**Kick-off: pan-tilt surveillance sensor on a tripod**

Border and base-protection teams need a long-range observation set that two people can put up beside a vehicle. It is a pan-tilt electro-optical sensor: a sealed head with a day camera, a cooled thermal camera and an eye-safe rangefinder, aimed by motors, on its own tripod. We expect to build 25 a year.

**Targets**
- Pan without end; tilt at least 40 degrees up and down.
- 180 deg/s on both axes. 185 N m in pan and 275 N m in tilt, for wind, ice and hard starts. Full torque and top speed need not come together.
- No lost motion that shows in the picture when an axis reverses. The head must hold its angle if power fails.
- Allow for a head of 18.4 kg, so that later sensors fit. Complete set: 56 kg.
- Line of sight at least 1.3 m above the ground. On level ground the set must stand a sideways push of 100 N at its top.
- Without tripod, it must pass a vehicle door 750 mm wide.
- 24 V vehicle supply (18 to 32 V), 720 W at most. One outside connector for power, Ethernet, RS-422 and HD-SDI. No cable may snag or limit the motion.
- -30 to +55 °C in full sun, IP65.
- Shock: 10 g when bolted by its base in a vehicle; 40 g for the head alone.
- The head must be exchangeable in a field workshop without opening it or cutting a lead.

**Cost**
Aim for EUR 45,000 a set without cameras, rangefinder and gyro. One-off tooling must stay under EUR 10,000 for the whole programme.

Processes and suppliers are open.

The designer's answer:

## What sizes the set

Three cases govern.

- **Tilt torque:** 275 N m.
- **Vehicle shock at the pan bearing:** the tilt axis lies 333 mm above it. With an 18.4 kg head and a yoke estimated at 19 kg, centred 0.24 m up, 10 g gives (18.4 × 0.333 + 19 × 0.24) × 98 = 1,050 N m.
- **The 100 N push:** with the head tilted 45 degrees, it acts 1.66 m above the ground.

## Choices that set the layout

| Question | Chosen | Alternative, and why it loses |
|---|---|---|
| Head support | Drive arm on one side, slim bearing arm on the other | One arm: at 10 g its bulkhead alone takes 18.4 × 98 × 0.23 = 415 N m of bending, and the head sways more. Two driven arms: about 915 mm wide, against 750 |
| Gearing | Belt and strain-wave reducer | Worm: backlash. Direct drive: needs 120 times the torque of an 85 mm motor |
| Motor place | Beside the axis | In line, without the belt's 1.6:1: 2.3 × 100 × 0.75 = 172 N m, against 275 |
| Housings | Milled from billet | Cast: patterns use up the tooling money, and walls of about 3 mm double a 1.5 mm skin |
| Legs | Bent outward at a knee | Straight: tips at about 86 N |

Without its tripod, the set is 666 mm wide. The tilt axis stands 184 mm above the beam. At 45 degrees, either way, the head's lowest screws pass 5.5 mm over it. There the drive can crush a hand, so the stop loop has a lockable switch in the vehicle's cable, 2 m from the set and clear of the turning yoke. It is locked off before anyone reaches in. That cable isn't in the model yet, nor is the warning sign that the yoke needs for bystanders.

## One drive, used twice

Pan could take a smaller drive. I use the tilt drive in both joints, because one set of parts, jigs and spares serves the cost aim at 25 sets a year.

A 2.3 N m, 4,800 rpm motor drives a 30 to 48 tooth HTD 5M belt and a 100:1 reducer, 160:1 in all.

| | Pan | Tilt |
|---|---|---|
| Needed | 185 N m | 275 N m |
| Motor: 2.3 × 160 × 0.75 | 276 N m | 276 N m |
| Reducer rating | 281 N m | 281 N m |
| Brake: 3 × 160 | 480 N m | 480 N m |
| Speed at 24 V: 4,800 / 160 | 180 deg/s | 180 deg/s |

The 400 W motor gives rated torque up to 60 deg/s, and 400 × 0.75 / 3.14 = 95 N m at 180 deg/s.

One crossed-roller ring, 120 × 150 × 16, carries each output. Under 1,050 N m, the twelve M5 screws of the inner clamp ring see up to about 4 × 1,050 / (12 × 0.110) = 3.2 kN each. The sixteen M4 screws of the outer ring see 1.6 kN. At the column's foot, (18.4 × 0.563 + 19 × 0.47) × 98 = 1,890 N m puts up to 4 × 1,890 / (6 × 0.160) = 7.9 kN on each of six M6 screws. That is close to their preload, so this joint needs more or larger screws, or a closer sum that clears it.

In tilt, one switch limits the speed to 60 deg/s beyond 31.6 degrees, two cut the torque at 45.5, and polyurethane buffers meet fixed lugs at 46. The buffers may bring 580 N m. The lugs' ring passes that to the arm through six M3 screws at 118.5 mm radius, 580 / (6 × 0.1185) = 0.8 kN each. The drive's reaction comes back through two 6 mm dowels at 67 mm radius, up to 580 / (2 × 0.067) = 4.3 kN each. With the buffers fully worked, the head still clears the beam by about 1 mm. Neither the 580 N m nor this gap allows for temperature: frost stiffens the buffers and heat softens them, so tests at both ends must settle their hardness and size.

## Cables through two turning axes

At 18 V the supply current is 720 / 18 = 40 A, so the main cores are 10 mm², and fuse, connector and slip ring are rated 60 A. The servo drives ride on the yoke. Only supply, data, stop loop and video then cross the slip ring, and no motor phases do.

The harness runs up the pan axis, along the beam, up the arm and through a tube of 17 mm bore in the tilt axis. The head's leads there are 5, 6 and 2.5 mm thick and twist with the tilt. They end in a potted feedthrough in the head's wall, so the head stays sealed when it comes off.

Two motors at full power would exceed the supply. At 24 V the controller shares about 600 W between the drives; 120 W remain for the rest. When the head draws its full 6.3 A, the rest takes 7.3 × 24 / 0.97 = 181 W, and the controller must cut the drives to 539 W.

## Sensors that stay aimed and cool

Cameras, rangefinder and gyro stand on one milled bench, each on a round and a diamond pin. Four mounts of 330 N/mm let the bench move 5 mm before they snub; the lenses have 10 mm.

The head makes about 80 W. A fan stirs the nitrogen inside, a graphite strap joins bench and rear panel, and a sealed blower cools fins in a well outside. By estimate, fins and shell pass 11.3 W/K and the path inside 6.4 W/K. With 51 W of sun the sensors run (80 + 51) / 11.3 + 59 / 6.4 = 21 K above the air.

## Materials and processes at 25 a year

| Pieces | Material | Process, and what it asks |
|---|---|---|
| Beam, arms, side cover, head body | Aluminium 6061-T6 | Milled; mostly 10.5 mm radii in deep pockets, larger ones where a disc cutter works behind a rim |
| Column, bearing housings, rings, discs | Aluminium 6061-T6 | Turned, then drilled and, where pocketed or grooved, milled |
| Output hubs, cable tubes, trunnion | Aluminium 7075-T6 | Turned; all hard anodised |
| Motor and input shafts | 42CrMo4 | Turned from heat-treated bar |
| Flush covers | Aluminium 5052-H32, 2.5 mm | Laser-cut; thick enough for M3 countersinks |
| Gaskets | Closed-cell foam | Laser-cut |
| Leg and centre tubes | Aluminium 6061-T6 | Drawn tube, sawn; lower legs bent once as T4, then aged to T6 |
| Leg guides | Acetal | Milled |

Mass sets the yoke's walls: mostly 1.5 to 2.5 mm, and 7 mm in the decks that carry the drives. Motors, reducers, bearings, brakes, sensors, drives and slip ring are bought.

## A stance wide enough for the push

The crown stands at 900 mm, which puts the line of sight at 1,477 mm. Straight legs at 30 degrees reach a foot radius of 610 mm, so the tipping edge lies 305 mm from the centre. At 56 kg, with the centre of mass an estimated 45 mm off, that holds 549 × 260 / 1,656 = 86 N. A 35 degree knee brings the feet to 765 mm and the edge to 382 mm, which holds 549 × 337 / 1,656 = 112 N. A sliding hub folds the legs, and each lower leg slides for levelling.

## Assembly and service

1. Build servos and reducer cartridges on the bench.
2. Screw the strap handles to the beam. Fit one cartridge with motor and belt in the beam, the other in the drive arm; dowel and bolt the arm on.
3. Add the pedestal and slip ring, then close the connector box and beam.
4. Fit the electronics plate.
5. Draw the head's leads through the tilt tube, bolt the head on, and add the support arm.
6. Fit the side cover, and bolt the unit to its tripod.

With an 18.4 kg head and the adapter disc, the unit weighs 18.4 + 25.5 + 0.6 = 44.5 kg. That is a two-person lift, and the smooth beam gives no grip, so it has a strap handle on each side. Each carries 44.5 × 9.81 / 2 = 218 N, or 655 N in a jerk of three times that, and is rated 1,000 N. Its two M4 screws sit in the edge of the 7 mm deck and see up to 0.6 kN each. Even pulled up, the straps stay 60 mm below the head's path. The centre of mass lies above them, so each carrier steadies an arm of the yoke with the free hand.

To change the head, take off the side cover and support arm, unplug three leads and undo eight M8 screws. Once the harness is unplugged, a belt comes off past a one-legged bridge without disturbing the encoder's zero.

## Check

| Target | Verdict |
|---|---|
| Endless pan; tilt 40 degrees | Met: slip ring; 45 degrees each way |
| 180 deg/s | **Missed in part:** reached at 24 V with no reserve, in tilt only up to 31.6 degrees (60 deg/s beyond). The drives take the supply as it comes, so 18 V gives about 180 × 18 / 24 = 135 deg/s. A motor winding for more than 4,800 × 24 / 18 = 6,400 rpm at 24 V, as leads and slip ring also cost voltage, must cure that, with over a third more current in drives and phase cables. Will the buyer accept the slow zone, which protects the stops? |
| Pan 185 N m | Met when warm: 276 at an assumed 75% efficiency. To be tested in the cold: it needs 185 / (2.3 × 160) = 50%, or else more motor current |
| Tilt 275 N m | To be tested, and **missed in the cold**: 276 at an assumed 75% efficiency, which cold grease will lower. The drive must then let the motor exceed its rated torque, by how much, and whether motor and belt bear it, to be worked out from tests at -30 °C |
| No visible lost motion | To be tested |
| Holds without power | Met: against 275 N m, the brake holds 480 N m, and the reducer is rated for 281 |
| Head 18.4 kg | To be tested: the loads use 18.4 kg, but this head is estimated at 15.5 kg |
| Set 56 kg | **Missed:** 15.5 head + 25.5 positioner + 21.5 tripod and adapter disc = 62.5 kg, estimated; 65.4 kg with an 18.4 kg head |
| Line of sight 1.3 m | Met: 1.48 m |
| 100 N push | Met by estimate: 112 N at 56 kg, with the head tilted |
| Width 750 mm | Met: 666 mm |
| 18 to 32 V, 720 W | To be tested: the total relies on the controller holding the drives to their share |
| One connector, no snagging | Met: one M52 socket on the fixed column, and all moving leads inside. How long they bear the twist in tilt is to be tested |
| -30 to +55 °C | Not shown: sensors reach about 76 °C in sun, and must be chosen for that or cooled better. The heat of motors and drives in the closed yoke has yet to be worked out; then both ends are to be tested |
| IP65; 10 g and 40 g | To be tested, 10 g once the screws at the column's foot are settled |
| Head exchange | Met: three plugs and eight screws once side cover and support arm are off, with the head still sealed |
| Cost | Not costed. Common drives, bought units and parts without patterns or moulds serve it; quotes must show EUR 45,000 a set and EUR 10,000 of tooling |

The mass is the main weakness. I keep 56 kg as the specified budget, but two drives of this torque in a housing of this size do not fit the 16.1 kg that an 18.4 kg head and this tripod leave for the positioner. Will the buyer accept about 66 kg, or pay for a smaller pan drive and carbon-fibre legs, whose saving has yet to be worked out? The model that follows has neither these lighter parts nor the faster motor winding yet, and must not be released without that winding, and drives and phase cables that carry its current, also in the cold. Before release, the screws at the column's foot must also be settled, and the stop switch's cable and the warning sign added.

design.py (build123d, millimetres) builds the pieces and their assembly, and ends with product, the parts list, where each made piece names the folder of its shop programs. Its other words: bodies: what moves as one, the first standing still; joins: how the copies of a body hold; joints: a tree, each at 0 in the pose drawn; holds_by: the pair that keeps a setting, or hand, or load; stops: copies that meet at the end of a range; loops: pins that close a linkage; couples: gears, screws, belts and cables; cables: drawn only; order: each copy with the way it comes from, and how far; show: about six seconds of the product at work; yearly: how many are made in a year; spec: the ratings, loads, sizes and flows of such a product; drives: what moves each axis; tools: tool points with their payload; unit: two parts of one bought reducer or screw. Part 1 of 5:

FILE: design.py
"""Pan-tilt electro-optical surveillance set: sensor head, U-type positioner and tripod."""

import math

from build123d import *


# ---------------------------------------------------------------- main sizes
MOUNT_Z = 900  # top of the tripod's crown above the floor
YOKE_Z = 230  # underside of the beam above the crown
AXIS_Z = 347  # tilt axis above the underside of the beam
TILT_RANGE = 45  # the head's lowest screws then pass 5.5 mm over the beam
LEAD_IN = 0.5  # chamfer on turned corners and on the mouths of seats
GASKET_T, GASKET_GAP = 1.5, 1  # closed-cell foam as cut and as squeezed; its cover seats on metal beside it
LAND_D = {4: 7, 6: 9.5}  # these seats round the screws of a milled cover
CORD_D, GROOVE = 2, (2.7, 1.5)  # O-ring cord, and the width and depth of its groove
JOINT_SEAL_D = 117  # bore of the O-ring in each bolted flange of the two axes
COVER_T = 2.5  # flush sheet covers
CORNER_R = 10.5  # inside corners of deep pockets
UNDERCUT_R = 32  # corners of the rooms behind a rim

# ISO metric screws: pitch, clearance hole, socket head, hexagon key
PITCH = {2.5: 0.45, 3: 0.5, 4: 0.7, 5: 0.8, 6: 1, 8: 1.25, 10: 1.5, 12: 1.75, 16: 2}
CLEARANCE = {2.5: 2.9, 3: 3.4, 4: 4.5, 5: 5.5, 6: 6.6, 8: 9, 10: 11, 16: 17.5}
CAP_HEAD = {2.5: 4.5, 3: 5.5, 4: 7, 5: 8.5, 6: 10, 8: 13, 10: 16, 16: 24}
KEY = {2.5: 2, 3: 2.5, 4: 3, 5: 4, 6: 5, 8: 6, 10: 8, 16: 14}
SUNK_HEAD = 2.24  # ISO 10642 head, in thread diameters
DOWEL_D, DOWEL_L = 6, 12  # ISO 2338
DIAMOND_GRIP = 0.02  # of a diamond pin's shank in its reamed hole


def circle_of(count, diameter, first=None):
    """Points on a bolt circle; the first lies half a step from +x unless its angle is given."""
    first = 180 / count if first is None else first
    return [polar(diameter / 2, first + k * 360 / count) for k in range(count)]


def polar(radius, angle):
    return radius * math.cos(math.radians(angle)), radius * math.sin(math.radians(angle))


def four(u, v, centre=(0, 0)):
    """The corners of a rectangle of these half sizes."""
    return [(centre[0] + a * u, centre[1] + b * v) for a, b in ((1, 1), (-1, 1), (-1, -1), (1, -1))]


# ---------------------------------------------------------------- tripod
LEGS = (0, 120, 240)  # turns about z; the first leg points to -y
SPLAY, TOE_IN = 30, 3  # a leg from the upright; each tube of a pair toward the other
CROWN_T, CROWN_BAND, CROWN_SKIN, CROWN_WALL, CROWN_EDGE = 56, 42, 9, 6, 4
LUG_R, LUG_W, LUG_BLEND = 160, 172, 75
HINGE_R, HINGE_DROP = 130, 43
VIAL_D, VIAL_L, VIAL_Z, VIAL_WINDOW = 14, 42, -22, (50, 17, 16)
VIAL_LUGS = LEGS[:2]  # two vials level it both ways
EAR_R, EAR_END, EAR_EDGE = 36, 159, 20
EAR_BREAK = 0.3  # chamfer on the ears' inner edges
SLEEVE_D, SLEEVE_L, HINGE_WASHER_T, HINGE_PLAY = 14, 50, 2, 0.2  # each hinge screw clamps a sleeve between two washers
SLEEVE_X = LUG_W / 2 + HINGE_WASHER_T
EAR_INSIDE, EAR_SEAT = SLEEVE_X + HINGE_PLAY, SLEEVE_X + SLEEVE_L - HINGE_PLAY
YOKE_SLOT, YOKE_BRIDGE, YOKE_FOOT = 27, 65, 74  # down the leg from the hinge
TUBE_D, TUBE_WALL, TUBE_X, SOCKET_DEPTH = 52, 2, 119, 45
GLUE_GAP, SLIDE_GAP = 0.3, 0.4  # on the diameter of a drawn tube, in a bonded socket and in a clamp that lets it slide
CLAMP_AT, CLAMP_H, CLAMP_WALL, CLAMP_SLIT, CLAMP_LUG = 600, 50, 4, 6.5, 15
CLAMP_LEVER, HUB_LEVER = (-40, -25), (78, 0)  # (y, z) on the leg clamp and on the spreader hub
TUBE_L = 615
SHIN_D, SHIN_WALL, SHIN_AT, FOOT_R, FOOT_H = 45, 2, 450, 25, 46  # SHIN_AT: its top, down the leg from the hinge
FOOT_CIRCLE, KNEE, KNEE_R = 1530, 35, 200  # each lower leg turns outward by this angle and radius, for a wide stance
STAKE_D, STAKE_Z = 14, -12  # eye for a 12 mm ground stake
GUIDE_T, GUIDE_SOCKET, GUIDE_CAP, GUIDE_HALF, GUIDE_REACH, GUIDE_SCREW_Z = 10, 24, 4, 28, 116, -14
POST_D, POST_WALL, POST_SEAT, PLUG_RIM = 120, 2.5, 15, 5  # centre tube
LINK_T, LINK_W, LINK_L, HUB_PIN_R, CLAMP_PIN = 6, 20, 340, 78, (44, -25)  # spreader
FOLDED, FOLD_STOP_TURN = 3, 30  # a folded leg from the upright; the hub's stop screw from the back
CLAMP_TUBE_X = TUBE_X - (CLAMP_AT - YOKE_FOOT) * math.tan(math.radians(TOE_IN))


def leg_place(splay):
    return Pos(0, -HINGE_R, MOUNT_Z - HINGE_DROP) * Rot(-splay, 0, 0)


def spreader(splay):
    """Height of the hub's pins, and the slope of the links, when the legs stand at this angle."""
    pin = (leg_place(splay) * Pos(0, CLAMP_PIN[0], CLAMP_PIN[1] - CLAMP_AT)).position
    slope = math.acos((-pin.Y - HUB_PIN_R) / LINK_L)
    return pin.Z + LINK_L * math.sin(slope), math.degrees(slope)


def knee_lengths():
    """From the hinge to the corner of the knee, and from there to the middle of the rubber foot."""
    (down, out), (toe_down, toe_out) = polar(1, SPLAY), polar(1, SPLAY + KNEE)
    high, wide, cross = MOUNT_Z - HINGE_DROP - FOOT_R, FOOT_CIRCLE / 2 - HINGE_R, math.sin(math.radians(KNEE))
    return (high * toe_out - wide * toe_down) / cross, (wide * down - high * out) / cross


HUB_Z, LINK_SLOPE = spreader(SPLAY)
FOLD_TRAVEL = spreader(FOLDED)[0] - HUB_Z
POST_L = MOUNT_Z - POST_SEAT - HUB_Z + CLAMP_H / 2
FOLD_STOP = [(0, HUB_Z + FOLD_TRAVEL + (CLAMP_H + CAP_HEAD[6]) / 2 + POST_SEAT - MOUNT_Z)]  # (x, z) on the centre tube
KNEE_AT, TOE_L = knee_lengths()
KNEE_BACK = KNEE_R * math.tan(math.radians(KNEE / 2))
SHIN_L, SHIN_TOE = KNEE_AT - KNEE_BACK - SHIN_AT, TOE_L - KNEE_BACK - FOOT_H - (FOOT_R - 5)  # the straights above and below the knee
LEVEL_OUT, LEVEL_IN = CLAMP_AT - SHIN_AT - GUIDE_SOCKET, 142  # a lower leg slides until its guide, or its knee, meets the clamp
BASE_SCREWS = [polar(95, leg - 90 + side * 22) for leg in LEGS for side in (-1, 1)]  # M10 on a 190 circle

# ---------------------------------------------------------------- pedestal, z from the crown
FLANGE_D, ADAPTER_T, FLANGE_TOP = 220, 14, 24
COLUMN_D, COLUMN_BORE, COLUMN_TOP = 126, 120, 221
COLLAR_D, COLLAR_RIM_D, COLLAR_Z = 178, 191, (164.5, 173, 204, 212, 224)
FLOOR_D, FLOOR_Z = 140, (0.5, 3.5)  # closes the column, and stays clear of whatever the unit stands on
SPIGOT_D, SPIGOT_L, SPIGOT_WALL, SPIGOT_LEAD, SPIGOT_WEB = 100, 8, 3, 2, 4  # on the crown; it enters that floor, and keeps the unit in place until the screws are in
FLANGE_SCREWS, FLOOR_SCREWS = circle_of(6, 160, 0), circle_of(6, 128)
LOCK_SCREW = [polar(93, 189)]
FLANGE_POCKETS = ((15, 45), (66, 114), (135, 165), (198, 234), (255, 285), (306, 354))  # angles between the screws
FLOOR_SEAL_Z = 16.5  # the floor's neck seals in the column's bore
SLIP_D, SLIP_BASE, SLIP_TOP, SLIP_PIN_R, SLIP_SCREWS = 56, 21, 187, 24, circle_of(4, 67)
BOX_TURN, BOX_Z, BOX_W, BOX_R = -35, 96, 112, 6
BOX_BACK, BOX_FLOOR, BOX_FRONT, BOX_LID_T = 31, 66, 92, 7  # from the pan axis
BOX_WALL, BOX_SADDLE_HALF, BOX_POCKET_X = 3, 22, 60  # its walls; the half width that lies on the column
BOX_LID_SCREWS, EARTH_SCREW = four(48, 48), [(0, 49)]
TETHER_D, FERRULE_D, FERRULE_X = 1.5, 4, (-34, -14)
BOX_SCREWS, BOX_WAY_D = [(0, -37), (0, 37)], 24
LABEL = (60, 39, 0.5)
CONNECTOR_D, CONNECTOR_NUT_D, CAP_D = 52, 72, 60
CONNECTOR_FLAT = 25  # keeps the receptacle from turning in the lid
INLET_BOARD, INLET_HOLES, INLET_X = (92, 82), four(41, 27), 70
INLET_IN, INLET_OUT = ((-13, 33), (8, 23)), ((-12, -33), (12, -33))  # its screw terminals, plus and minus
BOARD_T, SOCKET_H, LUG_H = 1.6, 10, 8  # a board, and the height on it of a socket and of a ring lug's wire

# ---------------------------------------------------------------- drive cartridge and servo, the same in both joints
# z runs from the output side inward, +x toward the motor
HUB_FACE, DECK_UNDER, DECK_TOP = -6, 38, 45
ROLLER_ID, ROLLER_OD, ROLLER_Z, ROLLER_W = 120, 150, 6, 16  # crossed-roller ring RB12016
SEAL_ID, SEAL_OD, SEAL_W = 125, 140, 7
CARTRIDGE_D, DECK_BORE, HUB_BORE = 172, 118, 97
SPLINE_D, SPLINE_Z, SPLINE_W, CUP_D, CUP_Z = 110, 41, 20, 82, 17  # strain-wave set, size 32
SHAFT_D, SHAFT_BEARING_D, SHAFT_BEARINGS = 30, 42, (66, 76)  # 6806 bearings, 7 wide
WAY_D, WAY_BORE, WAY_END, WAY_BEARING_D = 20, 17, -14, 27  # cable tube, in a 6704 bearing
INPUT_FLANGE, INPUT_TOP, BRIDGE_UNDER, BRIDGE_TOP, BRIDGE_SEAT = 68, 83, 109, 113, 92
CLAMP_GAP = 0.25  # each race stands this far proud of its seat, so that its ring clamps even the narrowest, 0.12 under size
CLAMP_RING_T = 5  # of the ring that holds the inner race on the hub
FIT, WIDE_FIT, SEAT_GRIP = 0.04, 0.1, 0.012  # play of a small and a large pilot, off the shaft; grip of a seat on an outer race
HUB_SCREWS, CLAMP_RING_SCREWS, CUP_SCREWS = circle_of(12, 106), circle_of(12, 110, 0), circle_of(8, 40)
HUB_DOWELS, HUB_DOWEL_D, HUB_DOWEL_L, HUB_DOWEL_SEAT = [polar(53, a) for a in (0, 150)], 5, 16, 7  # unevenly spaced, so that it fits one way only
SEAL_RING_SCREWS, DECK_SCREWS, SPLINE_SCREWS = circle_of(16, 161), circle_of(8, 134), circle_of(12, 100)
DECK_DOWELS = [polar(67, a) for a in (90, 225)]  # carry the stops' torque and keep the encoder's zero
SPLINE_DOWELS = [(50, 0)]  # the pilot centres the circular spline and one diamond pin clocks it; its twelve screws grip 800 N m, the stops ask 580
WAVE_SCREWS, WAY_SCREWS = circle_of(4, 44), circle_of(3, 30)
BRIDGE_LEG, BRIDGE_SCREWS, BRIDGE_DOWELS, BRIDGE_DOWEL_D, BRIDGE_DOWEL_L = (42, 54, 28), [(48, 0)], [(47, -23), (47, 23)], 4, 10  # leg: x from, x to, half width
READER_SCREWS, READER_R = [(39, -6), (39, 6)], 39
READER_LUG, READER_SLIT, READER_CLAMP = (8, 25), 3.2, [(20.5, -9.5)]  # half width and reach of the reader arm's lug; its screw as (y, z)
READER_KEY_D, READER_KEY_L, READER_KEY_Z, READER_FUNNEL = 3, 8, -11, 14  # a pin in a slot of the tube clocks the arm; a cone leads the slip ring's pin into its fork
REDUCER_RATIO, BELT_PITCH, MOTOR_TEETH, INPUT_TEETH = 100, 5, 30, 48  # HTD 5M
BELT_W, TEETH_Z, TEETH_W, GROOVE_W, GROOVE_DEPTH = 9, 92.5, 11, 3.2, 2.2
TOOTH_TIP_R = 0.43  # HTD 5M: the mouth of each groove is as round as the root of the belt's tooth
PAN_BELT_L, TILT_BELT_L = 670, 475
STATOR_D, STATOR_Z, STATOR_W, ROTOR_D, ROTOR_BORE = 85, 53, 23, 53, 20
MOTOR_EARS, MOTOR_FLANGE_T, MOTOR_SCREWS, MOTOR_TRAVEL = (34, 67), 5, four(22, 60), 4
MOTOR_SHAFT_D, MOTOR_BEARING_D, MOTOR_BEARINGS = 12, 28, (37, 80)  # 6001 bearings, 8 wide
BELL_PLAY, WAVE_WASHER, WAVE_WASHER_H = 0.02, (21, 27), 1  # the rear one slides in its seat, also in frost, against a wave washer of this bore, outside and fitted height
BELL_D, BELL_SCREWS, BRAKE_Z, BRAKE_SCREWS = 104, circle_of(4, 97, 0), (17, 35), circle_of(3, 56)
MOTOR_FRONT, MOTOR_LEAD, MOTOR_BUSH = 84, (33.5, 0), (10, 14, 3)  # the bush takes the three phase wires: bore, outside, length
LEAD_WAYS, LEAD_WAY_D = [(0, 78), (28, 78)], 18  # beside the tilt motor, for the plugs of its brake and encoder
PULLEY_SCREW_Z, MOTOR_PULLEY_SCREW_Z, FLAT = 87.5, 109, 0.7


def pulley_radius(teeth):
    """Over the tips of an HTD 5M pulley, which lie 0.57 inside the belt's cords."""
    return teeth * BELT_PITCH / (2 * math.pi) - 0.57


def belt_span(length):
    """Distance between the two shafts for a belt of this pitch length."""
    straight = length - (MOTOR_TEETH + INPUT_TEETH) * BELT_PITCH / 2
    step = (INPUT_TEETH - MOTOR_TEETH) * BELT_PITCH / math.pi
    return round((straight + math.sqrt(straight**2 - 2 * step**2)) / 4, 1)


PAN_SPAN, TILT_SPAN = belt_span(PAN_BELT_L), belt_span(TILT_BELT_L)

# ---------------------------------------------------------------- yoke, z from the underside of the beam
HALF, BEAM_H = 116, 163
WALL, THIN_WALL, COVER_WALL, SKIN = 2.5, 1.5, 2, 2.5  # THIN_WALL: where a wall is curved or ribbed and bears little. SKIN: the floor of a pocket that saves weight
ARM_LEFT, ARM_RIGHT, SHIM_Z, ARM_Z = -313, -155, 139, 145
NOSE_X, NOSE_HALF, NOSE_Z, NOSE_BLEND = 137, 58, 66, 40
NOSE_ROOM, NOSE_WING, NOSE_WING_REACH, DOWEL_WEB = (41, 20), (34, 25), 31, 12  # the nose's pocket: half width and depth; its four wings: inner y and depth, reach from the dowels, web round them
STRINGER_T, STRINGER_H, STRINGER_Z = 2, 6, 105  # the rib that runs round a thin wall, and the height of the beam's
BAND, RIM, RIM_T, RECESS = 11, 14.5, 10, COVER_T + GASKET_GAP  # round the beam's openings: the cover's seat, and the gasket's step inside it
ARM_OPENING, SEAT_T, SEAT_WALL = (-302, -165, 90), 7, 5  # x from, x to, half width; the arm's seat and the end wall under it
ARM_SCREWS = [(x, side * 96) for x in (-276, -244, -212) for side in (-1, 1)]
ARM_DOWELS = [(-260, -104), (-228, 104)]  # a round and a diamond pin
ARM_DOWEL_LINE = math.degrees(math.atan2(ARM_DOWELS[1][1] - ARM_DOWELS[0][1], ARM_DOWELS[1][0] - ARM_DOWELS[0][0]))
LID_SCREWS = [(x, side * 108) for x in (-128, -64, 0) for side in (-1, 1)] + [polar(108, a) for a in (-54, -18, 18, 54)] + [(-147, -40), (-147, 40)]
LID_JACKS = [(-32, -108), (-32, 108)]  # threads in which two of its screws lift the lid
SEAM_X, VENT, VENT_D = -114, [(-150, 50)], 5  # between the two covers under the beam; the yoke's breather
BELLY_SCREWS = [(x, side * 108) for x in (-284, -213, -142) for side in (-1, 1)] + [(x, side * 40) for x in (-305, SEAM_X - 5) for side in (-1, 1)]
PAN_COVER_SCREWS = [(x, side * 108) for x in (-80, 0) for side in (-1, 1)] + [polar(108, a) for a in (-54, -18, 18, 54)] + [(SEAM_X + 5, side * 40) for side in (-1, 1)]
BELLY_STUDS, LANYARD = [(-224, -95), (-278, 94), (-292, -40)], [(-198, -60), (-163, -60)]
BLIND_NUT = {3: (4.2, 6.35, 3.85, 9.6), 5: (6.4, 8.75, 6.2, 11.2)}  # self-clinching nuts with a closed end: hole, flange, barrel, length
PAN_RING_D, PAN_RING_SCREWS = 198, circle_of(6, 187)
BARREL_R, FLARE_R, FLARE_X, LEDGE_Z = 115, 124, (-217, -181), 297
CARTRIDGE_X = -153  # z = 0 of the tilt cartridge
BARREL_SCREWS = [(y, AXIS_Z + z) for y, z in (polar(118.5, a) for a in (-25, 20, 65, 115, 160, 205))]
# Tilt stops: two lugs meet four buffers at STOP_ANGLE. The switches below let 12 J reach them at most. A pair takes that in 2.4 degrees at 580 N m,
# which the reducer bears (840 N m once), and the head stops 0.9 degrees short of the beam
STOP_R, STOP_ANGLE, STOP_LUG, BUFFER, STOP_GROOVE = 109, 46, (18, 8, 10), (18, 20, 9), (20, 8.5)  # width along the radius, length, height; the groove's width and depth
STOPS, LIMIT_ANGLE = (90, 270), 45.5
GROOVE_ANGLE = STOP_ANGLE + math.degrees(math.atan((STOP_LUG[1] / 2 + BUFFER[1]) / STOP_R))  # from the middle of a groove to its end
# Three inductive switches in the barrel ring look at the drive disc. Two see a groove's end arrive at LIMIT_ANGLE. The third loses the land between the grooves at 31.6 degrees,
# beyond which the drive allows 60 deg/s; from full speed there, the brake alone stops the head by 40 degrees
SWITCH_ANGLES = (STOPS[0] - GROOVE_ANGLE + LIMIT_ANGLE, STOPS[0] + GROOVE_ANGLE - LIMIT_ANGLE, 180)
SWITCHES, SWITCH_D, SWITCH_PITCH, SWITCH_L, SWITCH_Z = [polar(STOP_R, a) for a in SWITCH_ANGLES], 8, 1, 20, HUB_FACE + 1
SWITCH_WAYS, SWITCH_WAY_D = [polar(98, a - 8) for a in SWITCH_ANGLES], 12  # through the bulkhead, for their plugs
COVER_X, COVER_KNEE, COVER_TOE, COVER_FLANGE = -420, 215, -341, 13
COVER_GROOVE, COVER_EDGE = 17, 2
GROOVE_EDGE = 1  # rounds the grooves' long edges for the hand
COVER_RIB_W, COVER_RIB_H, COVER_FIELD = 1.5, 6, 94  # ribs across its floor, and the half width that is clear of the screws' ridges
FLAT_RIBS, SLOPE_RIBS = (222, 261, 301, AXIS_Z, 391, 425), (28, 56, 85, 131, 160, 188)  # z on the upright part; up the slope from its toe
COVER_TERRACES = (76, 112, 186, COVER_KNEE)  # z at which the room beside the ridges steps down
COVER_SCREWS = [(side * y, z) for side in (-1, 1) for y, z in ((107, 14), (107, 112), (107, 222), (107, 301), (97.5, AXIS_Z + 44))]
GROMMET_D, GROMMET_BORE = 22, 18  # for the tilt harness and its plugs
PLATE_T, PLATE_SCREWS = 3, four(103.5, 42, (0, 304))  # electronics plate
DRIVE_AT, DRIVE_SIZE, DRIVE_HOLES = [(-46, 212), (46, 212)], (74, 50, 22), four(32, 20)
CONTROLLER_AT, CONTROLLER_SIZE, CONTROLLER_HOLES = (0, 394), (94, 50, 18), four(42, 20)
RESISTOR_AT, RESISTOR_HOLES = (-64, 350), [(-10, -18), (10, 18)]
POWER_AT, POWER_BOARD, POWER_HOLES, STANDOFF_L = (0, 282), (150, 76), four(70, 33), 8
CONVERTER_AT, CONVERTER_SIZE, CONVERTER_HOLES = (52, 345), (64, 38, 18), four(28, 15)
POWER_IN = ((-21, 29), (-56, 29))  # screw terminals, plus and minus
POWER_SOCKETS = {"pan drive": (-40, -27), "tilt drive": (40, -27), "pan brake": (68, -12), "tilt brake": (-68, -12),
                 "resistor": (-50, -6), "converter": (4, 32), "head": (29, 33), "controller": (48, 31)}
PEG_D, PEG_ASIDE, PEG_REACH = 3, 3.2, {"pan drive": 8, "tilt drive": 8, "resistor": 6.2}  # locating pegs of the Mega-Fit sockets
VIDEO_AT, VIDEO_D, VIDEO_H, VIDEO_L = (-40.5, 342), 6.3, 9, (12, 25)  # the coax's coupling in its clip, and its length on each side of the clip
FOOT_FLANGE_X, SUPPORT_X, SUPPORT_HALF, RIB_HALF, RIB_TAIL = 147, (207, 246), 40, 26, 41
NOSE_MID = (NOSE_Z + BEAM_H) / 2
SUPPORT_SCREWS, SUPPORT_DOWELS = four(50, 39.5, (0, NOSE_MID)), [(-50, NOSE_MID), (50, NOSE_MID)]
LATTICE_Z, LATTICE_CELL, LATTICE_RIB, LATTICE_DEPTH = 177, 68, 3, 37
FOOT_WALL, FOOT_WINGS = 2, ((55.5, 35), (48.5, 53))  # the hollow in each side rib follows its taper in two steps: half width and depth
IDLER_D, IDLER_BORE, IDLER_CAP_D, IDLER_SCREWS, IDLER_POCKET = 47, 25, 68, circle_of(4, 58), 26  # 6005 bearing
CLIP_BORE, CLIP_H, BEAM_CLIP, HEAD_CLIP = 12, 8, (-82, 116), (-90, 24)  # cable clips: (x, z) on the beam's walls, (x, y) under the head's roof
HANDLE_AT, HANDLE_SCREWS = (-85, (DECK_UNDER + DECK_TOP) / 2), [(-75, 0), (75, 0)]  # strap handles: (x, z) on the beam's sides, where their screws enter the deck's edge
HANDLE_W, HANDLE_T, HANDLE_ROOM = 25, 4, 38  # the strap, and the room for a hand behind it

# ---------------------------------------------------------------- head, about its centre on the tilt axis
HEAD_W, HEAD_H, BODY_HALF, PLATE_THICK, HEAD_X = 325, 148, 169, 7, 38.5
FRONT_SCREWS = [(x, side * 66) for x in (-144.5, -48, 48, 144.5) for side in (-1, 1)] + [(-154, 0), (154, 0)]
SURROUND_H, BEZEL_H, BEZEL_D, THERMAL_BEVEL = 16, 6, 85, 1.5
THERMAL_X, THERMAL_APERTURE, DAY_X, DAY_APERTURE, RANGER_X, RANGER_APERTURE = -96, 69, 1, 66, 94, (68, 39)
GLASS_D, GLASS_T, GLASS_LIP, OBLONG_GLASS = 73, 5, 2, (75, 46, 3)
THIN_CORD, THIN_GAP = 1.5, 1.2  # the smaller O-ring cord, free and squeezed
RETAINER_D, RETAINER_SCREWS = 88, circle_of(4, 80)
MOUTH, END_FLANGE, HATCH = (146, 58), 16, (146, 150)  # half sizes of the openings in the two ends and in the floor
TUNNEL_HALF, TUNNEL_Z, TUNNEL_R, CHEEK_HALF = 159, (-62, 71), 23, 55  # the rooms behind the ends' flanges, and the thick cheeks between them
ROOF_RIB_PITCH, ROOF_RIB_W, ROOF_RIB_Z = 77, 3, 61  # three ribs across the roof, the middle one from cheek to cheek
SEAL_LAND = 2.4  # from each of those openings to the middle of its O-ring, which lies inside the screws
PANEL, PANEL_T = (315, 328), 4
PANEL_SKIN, PANEL_RIB, PANEL_CELLS = 1.5, 2.5, (4, 5)  # its inside is ribbed up to the head's floor, and bulges 0.7 mm at 11 kPa
PANEL_SCREWS = [(x, side * 158) for x in (-83, 0, 83) for side in (-1, 1)] + [(side * 152.5, y) for y in (-158, -79, 0, 79, 158) for side in (-1, 1)]
DISC_T, HEAD_DISC_T, HEAD_PAD_T, HEAD_PILOT_D = 10, 8, 5, 70
DISC_SCREWS = [polar(110, middle + a) for middle in (0, 180) for a in (-27, -9, 9, 27)]
DISC_DOWELS, HEAD_DOWELS = [(108, 0), (-116, 0)], [polar(50, a) for a in (0, 135)]  # each pair fits one way only, and the discs' second is a diamond pin
DISC_SPIGOT_D, DISC_SPIGOT_L = 88, 8  # carries the head until its screws are in
HEAD_SCREWS, TRUNNION_SCREWS = circle_of(8, 100), circle_of(4, 50)
SOCKET_D, SOCKET_FLAT, SOCKET_WEB, SOCKET_SEAL_D = 24, 11, 5, 26  # the hermetic feedthrough in the head's cheek
# The bench is caught in four two-piece mounts of 70 Hz. Its heaviest corner moves 4.2 mm at 40 g, and their sleeves stop it at 5; it has more room than that all round, and the lenses have 10
BENCH_HALF, BENCH_Y, BENCH_Z, KEEL_Z, KEELS, KEEL_W = 138, (-140, 90), (-48, -41), -54, (-125, -43), 6
ISOLATORS, EAR_Z, SHELF_R = [(side * 129, y) for y in (-125, 86) for side in (-1, 1)], (-52, -48), 15
ISOLATOR_D, ISOLATOR_H, ISOLATOR_NECK, ISOLATOR_SLEEVE, ISOLATOR_FOOT = 24, 8, 19, 9, 14
LENS_FRONT = 16 - BODY_HALF
FAN_AT, FAN_SIZE, FAN_SCREWS = (1, 55, -36), (40, 20), four(16, 16)
# Each unit on the bench: height of its pad, middle and half spacing of its four screws
THERMAL_PAD, DAY_PAD, RANGER_PAD, GYRO_PAD = (-36, (THERMAL_X, 9), (22, 40)), (-35, (DAY_X, -36), (22, 45)), (-25, (RANGER_X, -76), (26, 20)), (-36, (RANGER_X, 0), (24, 24))
PADS, PAD_DOWEL_D, PAD_DOWEL_L = (THERMAL_PAD, DAY_PAD, RANGER_PAD, GYRO_PAD), 3, 8  # a round and a diamond pin aim each within 0.5 mrad; the processor then lays its cross-hairs on the laser
# The rear panel is a heat exchanger: outside a well with a blower between two packs of fins, inside a wall for processor, head board and heat strap.
WELL_FLOOR, WELL_WALL, COOL_WALL = 26, 2, 29
FIN_T, FIN_PITCH, FIN_H, FIN_COUNT, FIN_X = 0.3, 2.5, 30, 44, (46, 106)
BLOWER_AT, BLOWER_SIZE, BLOWER_SCREWS, GUARD_T = (0, -8), (80, 20), four(35.75, 35.75), 1.5
PROCESSOR_SIZE, PROCESSOR_HOLES = (84, 84, 24), four(36, 15)  # it lies behind the blower, with its length upright
STRAP_X, STRAP_W, STRAP_T, STRAP_Y, STRAP_Z, STRAP_PAD, STRAP_HOLES = -74, 60, 6, 76, -8, 6, (-15, 15)  # its screws are at STRAP_Y on the bench and at STRAP_Z on the wall
HEAD_BOARD, HEAD_BOARD_AT, HEAD_BOARD_HOLES = (76, 76), (88, 0, COOL_WALL + 6), four(33, 33)
GAP_PAD, GAP_PAD_T, GAP_PAD_AT = 40, 6.5, (5, -5)  # the thermal pad under its converters, clear of the sockets' leads
HEAD_SOCKETS = {"supply": (0, 32), "thermal": (-32, 16), "day": (-32, 0), "processor": (-32, -16), "gyro": (-10, -32), "rangefinder": (14, -32)}
PORTS, PORT_L = {"Desiccant holder": (16, (-125, 36)), "Purge valve": (8, (-125, 0)), "Relief valve": (8, (-125, -36)), "Blower feedthrough": (8, (0, 44))}, 12  # thread and place

# ---------------------------------------------------------------- sketches and holes that many pieces use
WAYS = {"+x": (1, 0, 0), "-x": (-1, 0, 0), "+y": (0, 1, 0), "-y": (0, -1, 0), "+z": (0, 0, 1), "-z": (0, 0, -1)}


def spots(way, level, points):
    """Places on the face that looks that way, at that level; points give the other two coordinates in order."""
    k = "xyz".index(way[1])
    return [Location(Plane((*p[:k], level, *p[k:]), z_dir=WAYS[way])) for p in points]


def across_y(y):
    """A sketch plane with x and z, which extrudes toward -y."""
    return Plane.XZ.offset(-y)


def outline(*corners):
    """A face through corners (u, v) or (u, v, radius)."""
    points, edges, ends = [Vector(c[0], c[1]) for c in corners], [], []
    for k, point in enumerate(points):
        a, b = (points[k - 1] - point).normalized(), (points[(k + 1) % len(points)] - point).normalized()
        radius, half = corners[k][2] if len(corners[k]) > 2 else 0, math.acos(a.dot(b)) / 2
        ends.append((point + a * radius / math.tan(half), point + b * radius / math.tan(half)))
        if radius:
            edges.append(Edge.make_three_point_arc(ends[k][0], point + (a + b).normalized() * radius * (1 / math.sin(half) - 1), ends[k][1]))
    edges += [Edge.make_line(ends[k - 1][1], ends[k][0]) for k in range(len(ends)) if (ends[k - 1][1] - ends[k][0]).length > 1e-6]
    face = Face(Wire(edges))
    return face if face.normal_at().Z > 0 else -face


def box_face(u0, u1, v0, v1, radius=0):
    return outline(*((u, v, radius) for u, v in ((u0, v0), (u1, v0), (u1, v1), (u0, v1))))


def rounded(sketch, outer=0, inner=0):
    """The faces of a sketch with their outer and their inner corners rounded."""
    done = []
    for face in sketch.faces():
        for radius, wanted in ((outer, True), (inner, False)):
            picked = []
            for vertex in face.vertices() if radius else ():
                at = Vector(vertex)
                ways = [(e % 0) if (e @ 0 - at).length < 1e-4 else -(e % 1) for e in face.edges() if min((e @ t - at).length for t in (0, 1)) < 1e-4]
                if len(ways) == 2 and ways[0].dot(ways[1]) > -0.999 and face.is_inside(at + (ways[0] + ways[1]).normalized() * 0.1) == wanted:
                    picked.append(vertex)
            face = face.fillet_2d(radius, picked) if picked else face
        done.append(face)
    return Sketch() + done


def largest(sketch):
    return max(sketch.faces(), key=lambda face: face.area)


def broken(section):
    """A turned section (r, z) with a lead-in on each square outer corner."""
    points = [Vector(*p) for p in section]
    sense = sum(a.cross(b).Z for a, b in zip(points, points[1:] + points[:1]))
    out = []
    for before, at, after in zip(points[-1:] + points, points, points[1:] + points[:1]):
        a, b = before - at, after - at
        square = abs(a.normalized().dot(b.normalized())) < 1e-6 and b.cross(a).Z * sense > 0
        if square and at.X > 0 and min(a.length, b.length) > 3.2 * LEAD_IN:
            out += [at + a.normalized() * LEAD_IN, at + b.normalized() * LEAD_IN]
        else:
            out.append(at)
    return [(round(p.X, 4), round(p.Y, 4)) for p in out]


def turned(section):
    """The sketch that is revolved about z."""
    return Plane.XZ * outline(*broken(section))


def tube_section(bore, outside, z0, z1):
    return [(bore / 2, z0), (outside / 2, z0), (outside / 2, z1), (bore / 2, z1)]


def cut_holes(places, steps):
    """Takes a stepped hole, given by (r, depth) from its mouth down, out of the open part at each place."""
    cutter = Solid.revolve(Plane.XZ * outline((0, 0), *((r, -depth) for r, depth in steps), (0, -steps[-1][1])), 360, Axis.Z)
    add([place * cutter for place in places], mode=Mode.SUBTRACT)


def drilled(places, d, depth):
    cut_holes(places, [(d / 2, 0), (d / 2, depth)])


def seated(places, d, depth):
    """A bore for a pilot, dowel or bearing, with its lead-in."""
    cut_holes(places, [(d / 2 + LEAD_IN, 0), (d / 2, LEAD_IN), (d / 2, depth)])


def tapped(places, d, depth, blind=False):
    """A blind thread has three pitches of tap drill under it."""
    core = (d - PITCH[d]) / 2
    cut_holes(places, [(d / 2, 0), (d / 2, depth)] + blind * [(core, depth), (core, depth + 3 * PITCH[d])])


def cleared(places, d, depth, head_depth=0):
    """A clearance hole, counterbored for a socket head if that has a depth."""
    head = [((CAP_HEAD[d] + 1) / 2, 0), ((CAP_HEAD[d] + 1) / 2, head_depth)] if head_depth else []
    cut_holes(places, head + [(CLEARANCE[d] / 2, head_depth), (CLEARANCE[d] / 2, depth)])


def sunk(places, d, depth):
    rim, hole = SUNK_HEAD * d / 2, CLEARANCE[d] / 2
    cut_holes(places, [(rim, 0), (hole, rim - hole), (hole, depth)])


def grooved(place):
    """The groove for a flange's O-ring."""
    middle, (width, depth) = (JOINT_SEAL_D + CORD_D) / 2, GROOVE
    add(place * Solid.revolve(Plane.XZ * box_face(middle - width / 2, middle + width / 2, -depth, 0), 360, Axis.Z), mode=Mode.SUBTRACT)


def cord_groove(radius, bore, z):
    """Its corners in a turned section that rises along a plug of this radius."""
    low, high, root = z - GROOVE[0] / 2, z + GROOVE[0] / 2, bore / 2 - GROOVE[1]
    return [(radius, low), (root, low), (root, high), (radius, high)]


def seal_line(half, aside=0):
    """The middle of the O-ring round an opening of these half sizes, or a line so far outside it."""
    out = SEAL_LAND + aside
    return box_face(-half[0] - out, half[0] + out, -half[1] - out, half[1] + out, CORNER_R + out)


def seal_groove(half):
    return seal_line(half, GROOVE[0] / 2) - seal_line(half, -GROOVE[0] / 2)


def discs(points, d):
    return [Face(Wire.make_circle(d / 2, Plane((*p, 0)))) for p in points]


def sectors(inner, outer, spans):
    """Pockets between two radii, each from one angle to another."""
    return rounded(Sketch() + [Face(Wire([Edge.make_three_point_arc(*(polar(r, angle) for angle in (a, (a + b) / 2, b))) for r in (inner, outer)]
                                         + [Edge.make_line(polar(inner, angle), polar(outer, angle)) for angle in (a, b)])) for a, b in spans], 6.5)


def gasket(face, screws=(), d=6):
    """With room for the cover's land at each screw."""
    return flat_piece(face - discs(screws, LAND_D[d] + 0.4) if screws else face, GASKET_T)


def flat_piece(face, thickness):
    with BuildPart() as piece:
        extrude(face, thickness, dir=(0, 0, 1))
    return piece.part


def round_piece(section):
    with BuildPart() as piece:
        revolve(turned(section), Axis.Z)
    return piece.part


# ================================================================ tripod
def crown_outline(reach, inset=0):
    half, root = LUG_W / 2 - inset, (LUG_W / 2 - inset) / math.tan(math.radians(60))
    lug = [(-half, inset - reach, 0 if inset else 6), (half, inset - reach, 0 if inset else 6), (half, -root, LUG_BLEND + inset)]
    return outline(*((*tuple(Vector(x, y).rotate(Axis.Z, leg))[:2], r) for leg in LEGS for x, y, r in lug))


SPIGOT_R, SPIGOT_BORE = (SPIGOT_D - WIDE_FIT) / 2, SPIGOT_D - 2 * SPIGOT_WALL
SPIGOT = [(SPIGOT_BORE / 2, 0), (SPIGOT_R, 0), (SPIGOT_R, SPIGOT_L - SPIGOT_LEAD), (SPIGOT_R - SPIGOT_LEAD, SPIGOT_L), (SPIGOT_BORE / 2, SPIGOT_L)]


def make_crown():
    """Three hinge lugs round a socket for the centre tube, hollowed from below; the spigot for the unit stands on top."""
    hinge_bosses = [Rot(0, 0, leg) * box_face(side * 58, side * 100, -LUG_R - 10, 16 - HINGE_R) for leg in LEGS for side in (-1, 1)]
    lock_boss = Pos(*LOCK_SCREW[0]) * Rot(0, 0, 220) * box_face(-15, 70, -15, 15, 15)
    room = crown_outline(LUG_R - 2, CROWN_WALL) - hinge_bosses - lock_boss - [Rot(0, 0, lug) * box_face(-30, 30, -LUG_R, 21 - LUG_R) for lug in VIAL_LUGS]
    room = rounded(room, 6.5, 4) - Circle(POST_D / 2 + 5)
    window = across_y(-LUG_R) * Pos(0, VIAL_Z) * box_face(-VIAL_WINDOW[0] / 2, VIAL_WINDOW[0] / 2, -VIAL_WINDOW[1] / 2, VIAL_WINDOW[1] / 2, 3.5)
    with BuildPart() as crown:
        extrude(crown_outline(LUG_R), -CROWN_BAND)
        fillet(crown.edges().group_by(Axis.Z)[-1], CROWN_EDGE)
        extrude(Pos(Z=-CROWN_BAND) * crown_outline(LUG_R - 2), CROWN_BAND - CROWN_T)
        extrude(Pos(Z=-CROWN_T) * room, CROWN_T - CROWN_SKIN, dir=(0, 0, 1), mode=Mode.SUBTRACT)
        seated(spots("-z", -CROWN_T, [(0, 0)]), POST_D + GLUE_GAP, CROWN_T - POST_SEAT)
        cut_holes(spots("-z", -POST_SEAT, [(0, 0)]), [(POST_D / 2 - 4, 0), (POST_D / 2 - 4, POST_SEAT - SPIGOT_WEB), (SPIGOT_BORE / 2, POST_SEAT - SPIGOT_WEB), (SPIGOT_BORE / 2, POST_SEAT)])
        revolve(Plane.XZ * outline(*SPIGOT), Axis.Z)
        cleared(spots("+z", 0, BASE_SCREWS), 10, CROWN_SKIN)
        tapped(spots("+z", 0, LOCK_SCREW), 16, 25, blind=True)
        extrude([Rot(0, 0, lug) * window for lug in VIAL_LUGS], -VIAL_WINDOW[2], mode=Mode.SUBTRACT)
        for way, x in (("+x", LUG_W / 2), ("-x", -LUG_W / 2)):
            tapped([Rot(0, 0, leg) * spots(way, x, [(-HINGE_R, -HINGE_DROP)])[0] for leg in LEGS], 10, 20, blind=True)
    return crown.part


def tube_place(side):
    """On the axis of an upper tube, at the mouth of its socket in the leg yoke; z points up the tube."""
    return Pos(side * TUBE_X, 0, -YOKE_FOOT) * Rot(0, side * TOE_IN, 0)


def make_leg_yoke():
    """About its hinge, with the leg along -z and +y toward the centre tube."""
    slot = EAR_INSIDE
    with BuildPart() as yoke:
        extrude(Plane.YZ * outline((-EAR_R, -YOKE_FOOT), (EAR_R, -YOKE_FOOT), (EAR_R, EAR_R, EAR_R), (-EAR_R, EAR_R, EAR_R)), EAR_END, both=True)
        fillet([e for e in yoke.edges() if abs(e.center().X) > EAR_END - 1 and e.center().Z > 1 - YOKE_FOOT], EAR_EDGE)
        extrude(Plane.XZ * box_face(-slot, slot, -YOKE_SLOT, 2 * EAR_R), EAR_R, both=True, mode=Mode.SUBTRACT)
        extrude(Plane.XZ * box_face(-slot, slot, -2 * YOKE_FOOT, -YOKE_BRIDGE), EAR_R, both=True, mode=Mode.SUBTRACT)
        pockets = [box_face(-slot + 4, slot - 4, 5 - YOKE_BRIDGE, -YOKE_SLOT - 5, 8.5)] + [box_face(side * (slot + 6), side * (EAR_SEAT - 7), -22, 22, 8.5) for side in (-1, 1)]
        extrude([across_y(EAR_R) * pocket for pocket in pockets], 2 * EAR_R - 14, dir=(0, -1, 0), mode=Mode.SUBTRACT)
        for side, way in ((-1, "-x"), (1, "+x")):
            revolve(outline((side * (slot - 1), EAR_R - EAR_BREAK - 1), (side * (slot + EAR_BREAK + 1), EAR_R + 1), (side * (slot - 1), EAR_R + 1)), Axis.X, 180, mode=Mode.SUBTRACT)
            seated(spots(way, side * EAR_END, [(0, 0)]), 34, EAR_END - EAR_SEAT)
            seated(spots(way, side * EAR_SEAT, [(0, 0)]), SLEEVE_D, EAR_SEAT - slot)
            drilled([tube_place(side) * Pos(Z=-5) * Rot(180, 0, 0)], TUBE_D + GLUE_GAP, SOCKET_DEPTH + 5)
    return yoke.part


def sawn_tube(d, wall, length):
    with BuildPart() as tube:
        with BuildSketch():
            Circle(d / 2)
            Circle(d / 2 - wall, mode=Mode.SUBTRACT)
        extrude(amount=-length)
    return tube.part


def make_leg_tube():
    return sawn_tube(TUBE_D, TUBE_WALL, TUBE_L)


SHIN_END = Pos(Z=-SHIN_L - KNEE_BACK) * Rot(-KNEE, 0, 0) * Pos(Z=-KNEE_BACK - SHIN_TOE)


def make_lower_leg():
    """Slides in the leg clamp."""
    with BuildPart() as leg:
        with BuildLine(Plane.YZ) as path:
            straight = Line((0, 0), (0, -SHIN_L))
            knee = JernArc(straight @ 1, straight % 1, KNEE_R, -KNEE)
            Line(knee @ 1, knee @ 1 + (knee % 1) * SHIN_TOE)
        with BuildSketch():
            Circle(SHIN_D / 2)
            Circle(SHIN_D / 2 - SHIN_WALL, mode=Mode.SUBTRACT)
        sweep(path=path.wire())
        cleared(spots("+y", SHIN_D / 2, [(0, GUIDE_SCREW_Z)]), 6, SHIN_D)
    return leg.part

def make_leg_guide():
    """Caps the lower leg. Its forks ride on the two tubes and keep the knee outward."""
    fork, prong = (TUBE_D + 2 * SLIDE_GAP) / 2, TUBE_D / 2 + 10
    half = [(44, -14, 8), (66, -prong, 20), (GUIDE_REACH, -prong, 4)]
    side = half + [(x, -y, r) for x, y, r in half[::-1]]
    socket = box_face(-GUIDE_HALF, GUIDE_HALF, -GUIDE_HALF, GUIDE_HALF, 20)
    plan = outline(*side, *((-x, -y, r) for x, y, r in side)) - [box_face(way * (CLAMP_TUBE_X - fork - 1), way * 200, -fork, fork, fork) for way in (-1, 1)]
    with BuildPart() as guide:
        extrude(Pos(Z=GUIDE_CAP) * rounded(plan + socket, inner=6.5), GUIDE_T, dir=(0, 0, -1))
        extrude(Pos(Z=GUIDE_CAP) * socket, GUIDE_CAP + GUIDE_SOCKET, dir=(0, 0, -1))
        seated(spots("-z", -GUIDE_SOCKET, [(0, 0)]), SHIN_D + GLUE_GAP, GUIDE_SOCKET)
        cleared(spots("+y", GUIDE_HALF, [(0, GUIDE_SCREW_Z)]), 6, 2 * GUIDE_HALF)
    return guide.part


def make_centre_tube():
    """The spreader hub slides on it."""
    with BuildPart() as tube:
        add(sawn_tube(POST_D, POST_WALL, POST_L))
        cleared(spots("+y", POST_D / 2, FOLD_STOP), 6, 2 * POST_WALL)
    return tube.part


def make_leg_clamp():
    """Joins a pair of tubes."""
    boss = TUBE_D / 2 + CLAMP_WALL + 1.5
    plan = (Circle(SHIN_D / 2 + CLAMP_WALL + 1) + discs([(side * (CLAMP_TUBE_X - 1.3), 0) for side in (-1, 1)], 2 * boss)
            + box_face(-CLAMP_TUBE_X, CLAMP_TUBE_X, -6, 6) + box_face(-CLAMP_LUG, CLAMP_LUG, CLAMP_LEVER[0] - 10, 0) + box_face(-9, 9, 0, CLAMP_PIN[0] + 9))
    plan = rounded(plan, 2, 6.5)
    with BuildPart() as clamp:
        extrude(plan, CLAMP_H, dir=(0, 0, -1))
        seated(spots("+z", 0, [(0, 0)]), SHIN_D + SLIDE_GAP, CLAMP_H)
        extrude([box_face(-CLAMP_SLIT / 2, CLAMP_SLIT / 2, -60, -SHIN_D / 2 + 2)], -CLAMP_H, mode=Mode.SUBTRACT)
        extrude(box_face(-CLAMP_SLIT / 2, CLAMP_SLIT / 2, CLAMP_PIN[0] - 16, 70, 3.2), -CLAMP_H, mode=Mode.SUBTRACT)
        for side in (-1, 1):
            drilled([Pos(side * CLAMP_TUBE_X, 0, 0) * Rot(0, side * TOE_IN, 0) * Pos(Z=5)], TUBE_D + GLUE_GAP, CLAMP_H + 10)
        cleared(spots("+x", CLAMP_LUG, [CLAMP_LEVER]), 8, CLAMP_LUG)
        tapped(spots("+x", 0, [CLAMP_LEVER]), 8, CLAMP_LUG)
        cleared(spots("+x", 9, [CLAMP_PIN]), 6, 18)
    return clamp.part


SHIN_BORE = SHIN_D - 2 * SHIN_WALL - GLUE_GAP
FOOT = [(0, -FOOT_H), (15, -FOOT_H), (SHIN_D / 2 + 1.5, STAKE_Z - STAKE_D), (SHIN_D / 2 + 1.5, 0), (SHIN_BORE / 2, 0), (SHIN_BORE / 2, 25), (17, 25), (17, 2), (0, 2)]


def make_foot():
    """Plugs the lower leg, takes the rubber foot's stud and has an eye for a ground stake."""
    with BuildPart() as foot:
        revolve(turned(FOOT), Axis.Z)
        tapped(spots("-z", -FOOT_H, [(0, 0)]), 10, 19, blind=True)
        drilled(spots("+y", SHIN_D, [(0, STAKE_Z)]), STAKE_D, 2 * SHIN_D)
    return foot.part


POST_BORE = POST_D - 2 * POST_WALL - GLUE_GAP
PLUG_R = POST_BORE / 2
POST_PLUG = [(0, -PLUG_RIM), (POST_D / 2 + 5, -PLUG_RIM), (POST_D / 2 + 5, 0), (PLUG_R, 0), (PLUG_R, 15), (PLUG_R - 3, 15), (PLUG_R - 3, SKIN - PLUG_RIM), (0, SKIN - PLUG_RIM)]


def make_centre_tube_plug():
    """The links of the standing legs pull the spreader hub down onto its rim."""
    return round_piece(POST_PLUG)


def hub_slots():
    """Between the cheeks of each fork, and the slit."""
    forks = [Rot(0, 0, leg) * box_face(-CLAMP_SLIT / 2, CLAMP_SLIT / 2, -HUB_PIN_R - 20, LINK_W / 2 + 2 - HUB_PIN_R, 3.2) for leg in LEGS]
    return [*forks, box_face(-CLAMP_SLIT / 2, CLAMP_SLIT / 2, POST_D / 2 - 2, HUB_LEVER[0] + 20)]


def make_spreader_hub():
    """A slit collar with a fork for each link. It slides up the centre tube to fold the legs, and a lever locks it."""
    lugs = [Rot(0, 0, leg) * box_face(-9, 9, -HUB_PIN_R - 9, 0) for leg in LEGS] + [box_face(-CLAMP_LUG, CLAMP_LUG, 0, HUB_LEVER[0] + 10)]
    with BuildPart() as hub:
        extrude(rounded(discs([(0, 0)], POST_D + 2 * CLAMP_WALL + 1)[0] + lugs, 2, 6.5), CLAMP_H / 2, both=True)
        seated(spots("+z", CLAMP_H / 2, [(0, 0)]), POST_D + SLIDE_GAP, CLAMP_H)
        extrude(hub_slots(), CLAMP_H, both=True, mode=Mode.SUBTRACT)
        cleared([Rot(0, 0, leg) * spots("+x", 9, [(-HUB_PIN_R, 0)])[0] for leg in LEGS], 6, 18)
        cleared(spots("+x", CLAMP_LUG, [HUB_LEVER]), 8, CLAMP_LUG)
        tapped(spots("+x", 0, [HUB_LEVER]), 8, CLAMP_LUG)
    return hub.part


def make_spreader_link():
    return flat_piece(box_face(-LINK_W / 2, LINK_L + LINK_W / 2, -LINK_W / 2, LINK_W / 2, LINK_W / 2) - discs([(0, 0), (LINK_L, 0)], CLEARANCE[6]), LINK_T)


# ================================================================ pedestal
ADAPTER = [(COLUMN_BORE / 2, FLOOR_Z[1]), (FLOOR_D / 2, FLOOR_Z[1]), (FLOOR_D / 2, 0), (FLANGE_D / 2, 0), (FLANGE_D / 2, ADAPTER_T),
           (COLUMN_D / 2, ADAPTER_T), (COLUMN_D / 2, ADAPTER_T - 2.5), (COLUMN_BORE / 2, ADAPTER_T - 2.5)]


def make_adapter_disc():
    with BuildPart() as disc:
        revolve(turned(ADAPTER), Axis.Z)
        extrude(Pos(Z=SKIN) * sectors(74, FLANGE_D / 2 - 3, FLANGE_POCKETS), ADAPTER_T, dir=(0, 0, 1), mode=Mode.SUBTRACT)
        tapped(spots("-z", 0, BASE_SCREWS), 10, ADAPTER_T)
        cleared(spots("-z", 0, LOCK_SCREW), 16, ADAPTER_T)
        cleared(spots("-z", 0, FLANGE_SCREWS), 6, ADAPTER_T, head_depth=7)
        tapped(spots("-z", FLOOR_Z[1], FLOOR_SCREWS), 3, 5.8, blind=True)
    return disc.part


COLUMN = [(COLUMN_BORE / 2, ADAPTER_T - 2), ((COLUMN_D - WIDE_FIT) / 2, ADAPTER_T - 2), ((COLUMN_D - WIDE_FIT) / 2, ADAPTER_T), (FLANGE_D / 2, ADAPTER_T),
          (FLANGE_D / 2, FLANGE_TOP), (COLUMN_D / 2, FLANGE_TOP), (COLUMN_D / 2, COLUMN_TOP), ((HUB_BORE - WIDE_FIT) / 2, COLUMN_TOP),
          ((HUB_BORE - WIDE_FIT) / 2, COLUMN_TOP + 6), (46, COLUMN_TOP + 6), (46, COLUMN_TOP - 7), (COLUMN_BORE / 2, COLUMN_TOP - 7)]
BOX_PLACE = Pos(Z=BOX_Z) * Rot(0, 0, BOX_TURN)
PAN_TURN = Rot(0, 0, 180)


def make_column():
    """Stands on the adapter disc and carries the pan hub on its inner flange."""
    with BuildPart() as column:
        revolve(turned(COLUMN), Axis.Z)
        extrude(Pos(Z=ADAPTER_T) * sectors(67, FLANGE_D / 2 - 3, FLANGE_POCKETS), FLANGE_TOP - ADAPTER_T - 3, dir=(0, 0, 1), mode=Mode.SUBTRACT)
        cleared(spots("+z", COLUMN_TOP, HUB_SCREWS), 5, 7)
        drilled([PAN_TURN * s for s in spots("+z", COLUMN_TOP, HUB_DOWELS)], HUB_DOWEL_D + 0.02, 7)
        tapped(spots("+z", FLANGE_TOP, FLANGE_SCREWS), 6, FLANGE_TOP - ADAPTER_T)
        cleared(spots("+z", FLANGE_TOP, LOCK_SCREW), 16, FLANGE_TOP - ADAPTER_T)
        grooved(Pos(Z=COLUMN_TOP))
        cleared([BOX_PLACE * s for s in spots("+x", COLUMN_D / 2, BOX_SCREWS)], 4, 8)
        drilled([BOX_PLACE * s for s in spots("+x", COLUMN_D / 2, [(0, 0)])], BOX_WAY_D, 10)
    return column.part


COLLAR_ROOMS = ((COLLAR_RIM_D / 2 - THIN_WALL, COLLAR_Z[3] + 0.5), (COLLAR_RIM_D / 2 - 5, COLLAR_Z[3] - 3.5), (COLLAR_D / 2 - THIN_WALL, COLLAR_Z[1] + 0.5),
                (COLLAR_D / 2 - 5, COLLAR_Z[1] - 3), (COLLAR_D / 2 - 8.5, COLLAR_Z[0] + THIN_WALL))  # radius and floor
COLLAR = [(COLUMN_D / 2 + 0.2, COLLAR_Z[0]), (COLLAR_D / 2 - 8, COLLAR_Z[0]), (COLLAR_D / 2, COLLAR_Z[1]), (COLLAR_D / 2, COLLAR_Z[2]),
          (COLLAR_RIM_D / 2, COLLAR_Z[3]), (COLLAR_RIM_D / 2, COLLAR_Z[4]), (HUB_BORE / 2, COLLAR_Z[4]), (HUB_BORE / 2, COLUMN_TOP),
          (COLUMN_D / 2 + 0.2, COLUMN_TOP)]


def make_collar():
    """A hollow shroud; its top face and the pan ring make the labyrinth in front of the lip seal."""
    with BuildPart() as collar:
        revolve(turned(COLLAR), Axis.Z)
        for radius, floor in COLLAR_ROOMS:
            extrude(Pos(Z=floor) * discs([(0, 0)], 2 * radius)[0], COLUMN_TOP - floor, mode=Mode.SUBTRACT)
        cleared(spots("+z", COLLAR_Z[4], HUB_SCREWS), 5, COLLAR_Z[4] - COLUMN_TOP)
        cleared([PAN_TURN * s for s in spots("+z", COLLAR_Z[4], HUB_DOWELS)], HUB_DOWEL_D, COLLAR_Z[4] - COLUMN_TOP)
    return collar.part


NECK_R, NECK_BORE = (COLUMN_BORE - WIDE_FIT) / 2, COLUMN_BORE - 7
FLOOR_R, FLOOR_SOCKET = (FLOOR_D - WIDE_FIT) / 2, SPIGOT_L + 1
COLUMN_FLOOR = [(0, FLOOR_SOCKET), (SPIGOT_D / 2, FLOOR_SOCKET), (SPIGOT_D / 2, FLOOR_Z[0]), (FLOOR_R, FLOOR_Z[0]), (FLOOR_R, FLOOR_Z[1]), (NECK_R, FLOOR_Z[1]),
                *cord_groove(NECK_R, COLUMN_BORE, FLOOR_SEAL_Z), (NECK_R, SLIP_BASE), (0, SLIP_BASE)]


def make_column_floor():
    """Plugs the column, takes the crown's spigot and carries the slip ring on four bosses."""
    room = Rot(0, 0, BOX_TURN) * (Circle(NECK_BORE / 2) - discs(SLIP_SCREWS, 11))
    with BuildPart() as floor:
        revolve(turned(COLUMN_FLOOR), Axis.Z)
        extrude(Pos(Z=FLOOR_SOCKET + SKIN) * room, SLIP_BASE, mode=Mode.SUBTRACT)
        sunk(spots("-z", FLOOR_Z[0], FLOOR_SCREWS), 3, FLOOR_Z[1] - FLOOR_Z[0])
        tapped([Rot(0, 0, BOX_TURN) * s for s in spots("+z", SLIP_BASE, SLIP_SCREWS)], 4, 7.5, blind=True)
    return floor.part


def box_outline():
    return box_face(-BOX_W / 2, BOX_W / 2, -BOX_W / 2, BOX_W / 2, BOX_R)


def box_room():
    inner = BOX_W / 2 - BOX_WALL
    return rounded(box_face(-inner, inner, -inner, inner) - [box_face(u - 6, u + 6, v - 6, v + 6) for u, v in BOX_LID_SCREWS + EARTH_SCREW], 4.2, 3)


def box_pockets():
    """Beside the saddle."""
    inner = BOX_W / 2 - BOX_WALL
    return [Plane.YZ.offset(BOX_BACK) * box_face(side * BOX_SADDLE_HALF, side * inner, -inner, inner, 6.5) for side in (-1, 1)]


def make_connector_box():
    """Saddles the column, to which it is bonded and bolted; +x points away from the pan axis."""
    lands = [box_face(u - math.copysign(5, u), 2 * u, v - 4, v + 4, 3) for u, v in INLET_HOLES]
    with BuildPart() as box:
        extrude(Plane.YZ.offset(BOX_BACK) * box_outline(), BOX_FRONT - BOX_BACK)
        Cylinder(COLUMN_D / 2, BOX_W, mode=Mode.SUBTRACT)
        extrude(Plane.YZ.offset(INLET_X) * box_room(), BOX_FRONT - INLET_X, dir=(1, 0, 0), mode=Mode.SUBTRACT)
        extrude(Plane.YZ.offset(BOX_FLOOR) * rounded(box_room() - lands, 4.2), INLET_X - BOX_FLOOR, dir=(1, 0, 0), mode=Mode.SUBTRACT)
        extrude(box_pockets(), BOX_POCKET_X - BOX_BACK, dir=(1, 0, 0), mode=Mode.SUBTRACT)
        tapped(spots("+x", INLET_X, INLET_HOLES), 3, 7, blind=True)
        tapped(spots("+x", BOX_FRONT, BOX_LID_SCREWS + EARTH_SCREW), 4, 11, blind=True)
        cleared(spots("+x", BOX_FLOOR, BOX_SCREWS), 4, 8)
        drilled(spots("+x", BOX_FLOOR, [(0, 0)]), BOX_WAY_D, 8)
    return box.part


def box_lid_pockets():
    """On its inside, between the connector's flange and the gasket."""
    return sectors(34, BOX_W / 2 - BOX_WALL - 1, [(-75, 75), (105, 255)])


def make_box_lid():
    d_hole = Circle(CONNECTOR_D / 2 + 0.15) - box_face(-20, 20, CONNECTOR_FLAT + 0.15, 40)  # for an M52 jam-nut receptacle
    with BuildPart() as lid:
        extrude(box_outline() - d_hole, BOX_LID_T, dir=(0, 0, 1))
        extrude(box_lid_pockets(), BOX_LID_T - SKIN, dir=(0, 0, 1), mode=Mode.SUBTRACT)
        extrude(discs(BOX_LID_SCREWS + EARTH_SCREW, LAND_D[4]), -GASKET_GAP)
        cleared(spots("+z", BOX_LID_T, BOX_LID_SCREWS), 4, BOX_LID_T + GASKET_GAP, head_depth=5)
        cleared(spots("+z", BOX_LID_T, EARTH_SCREW), 4, BOX_LID_T + GASKET_GAP)
    return lid.part


def make_box_gasket():
    return gasket(box_outline() - box_room(), BOX_LID_SCREWS + EARTH_SCREW, 4)


def make_label():
    return flat_piece(box_face(-LABEL[0] / 2, LABEL[0] / 2, -LABEL[1] / 2, LABEL[1] / 2, 1), LABEL[2])


def bare_board(size, holes, openings=()):
    return flat_piece(box_face(-size[0] / 2, size[0] / 2, -size[1] / 2, size[1] / 2) - [*discs(holes, 3.2), *openings], BOARD_T)


def make_inlet_board():
    """Fuse, reverse-polarity switch, surge clamp and filter, between two pairs of screw terminals."""
    return bare_board(INLET_BOARD, INLET_HOLES, discs([(0, 0)], BOX_WAY_D))
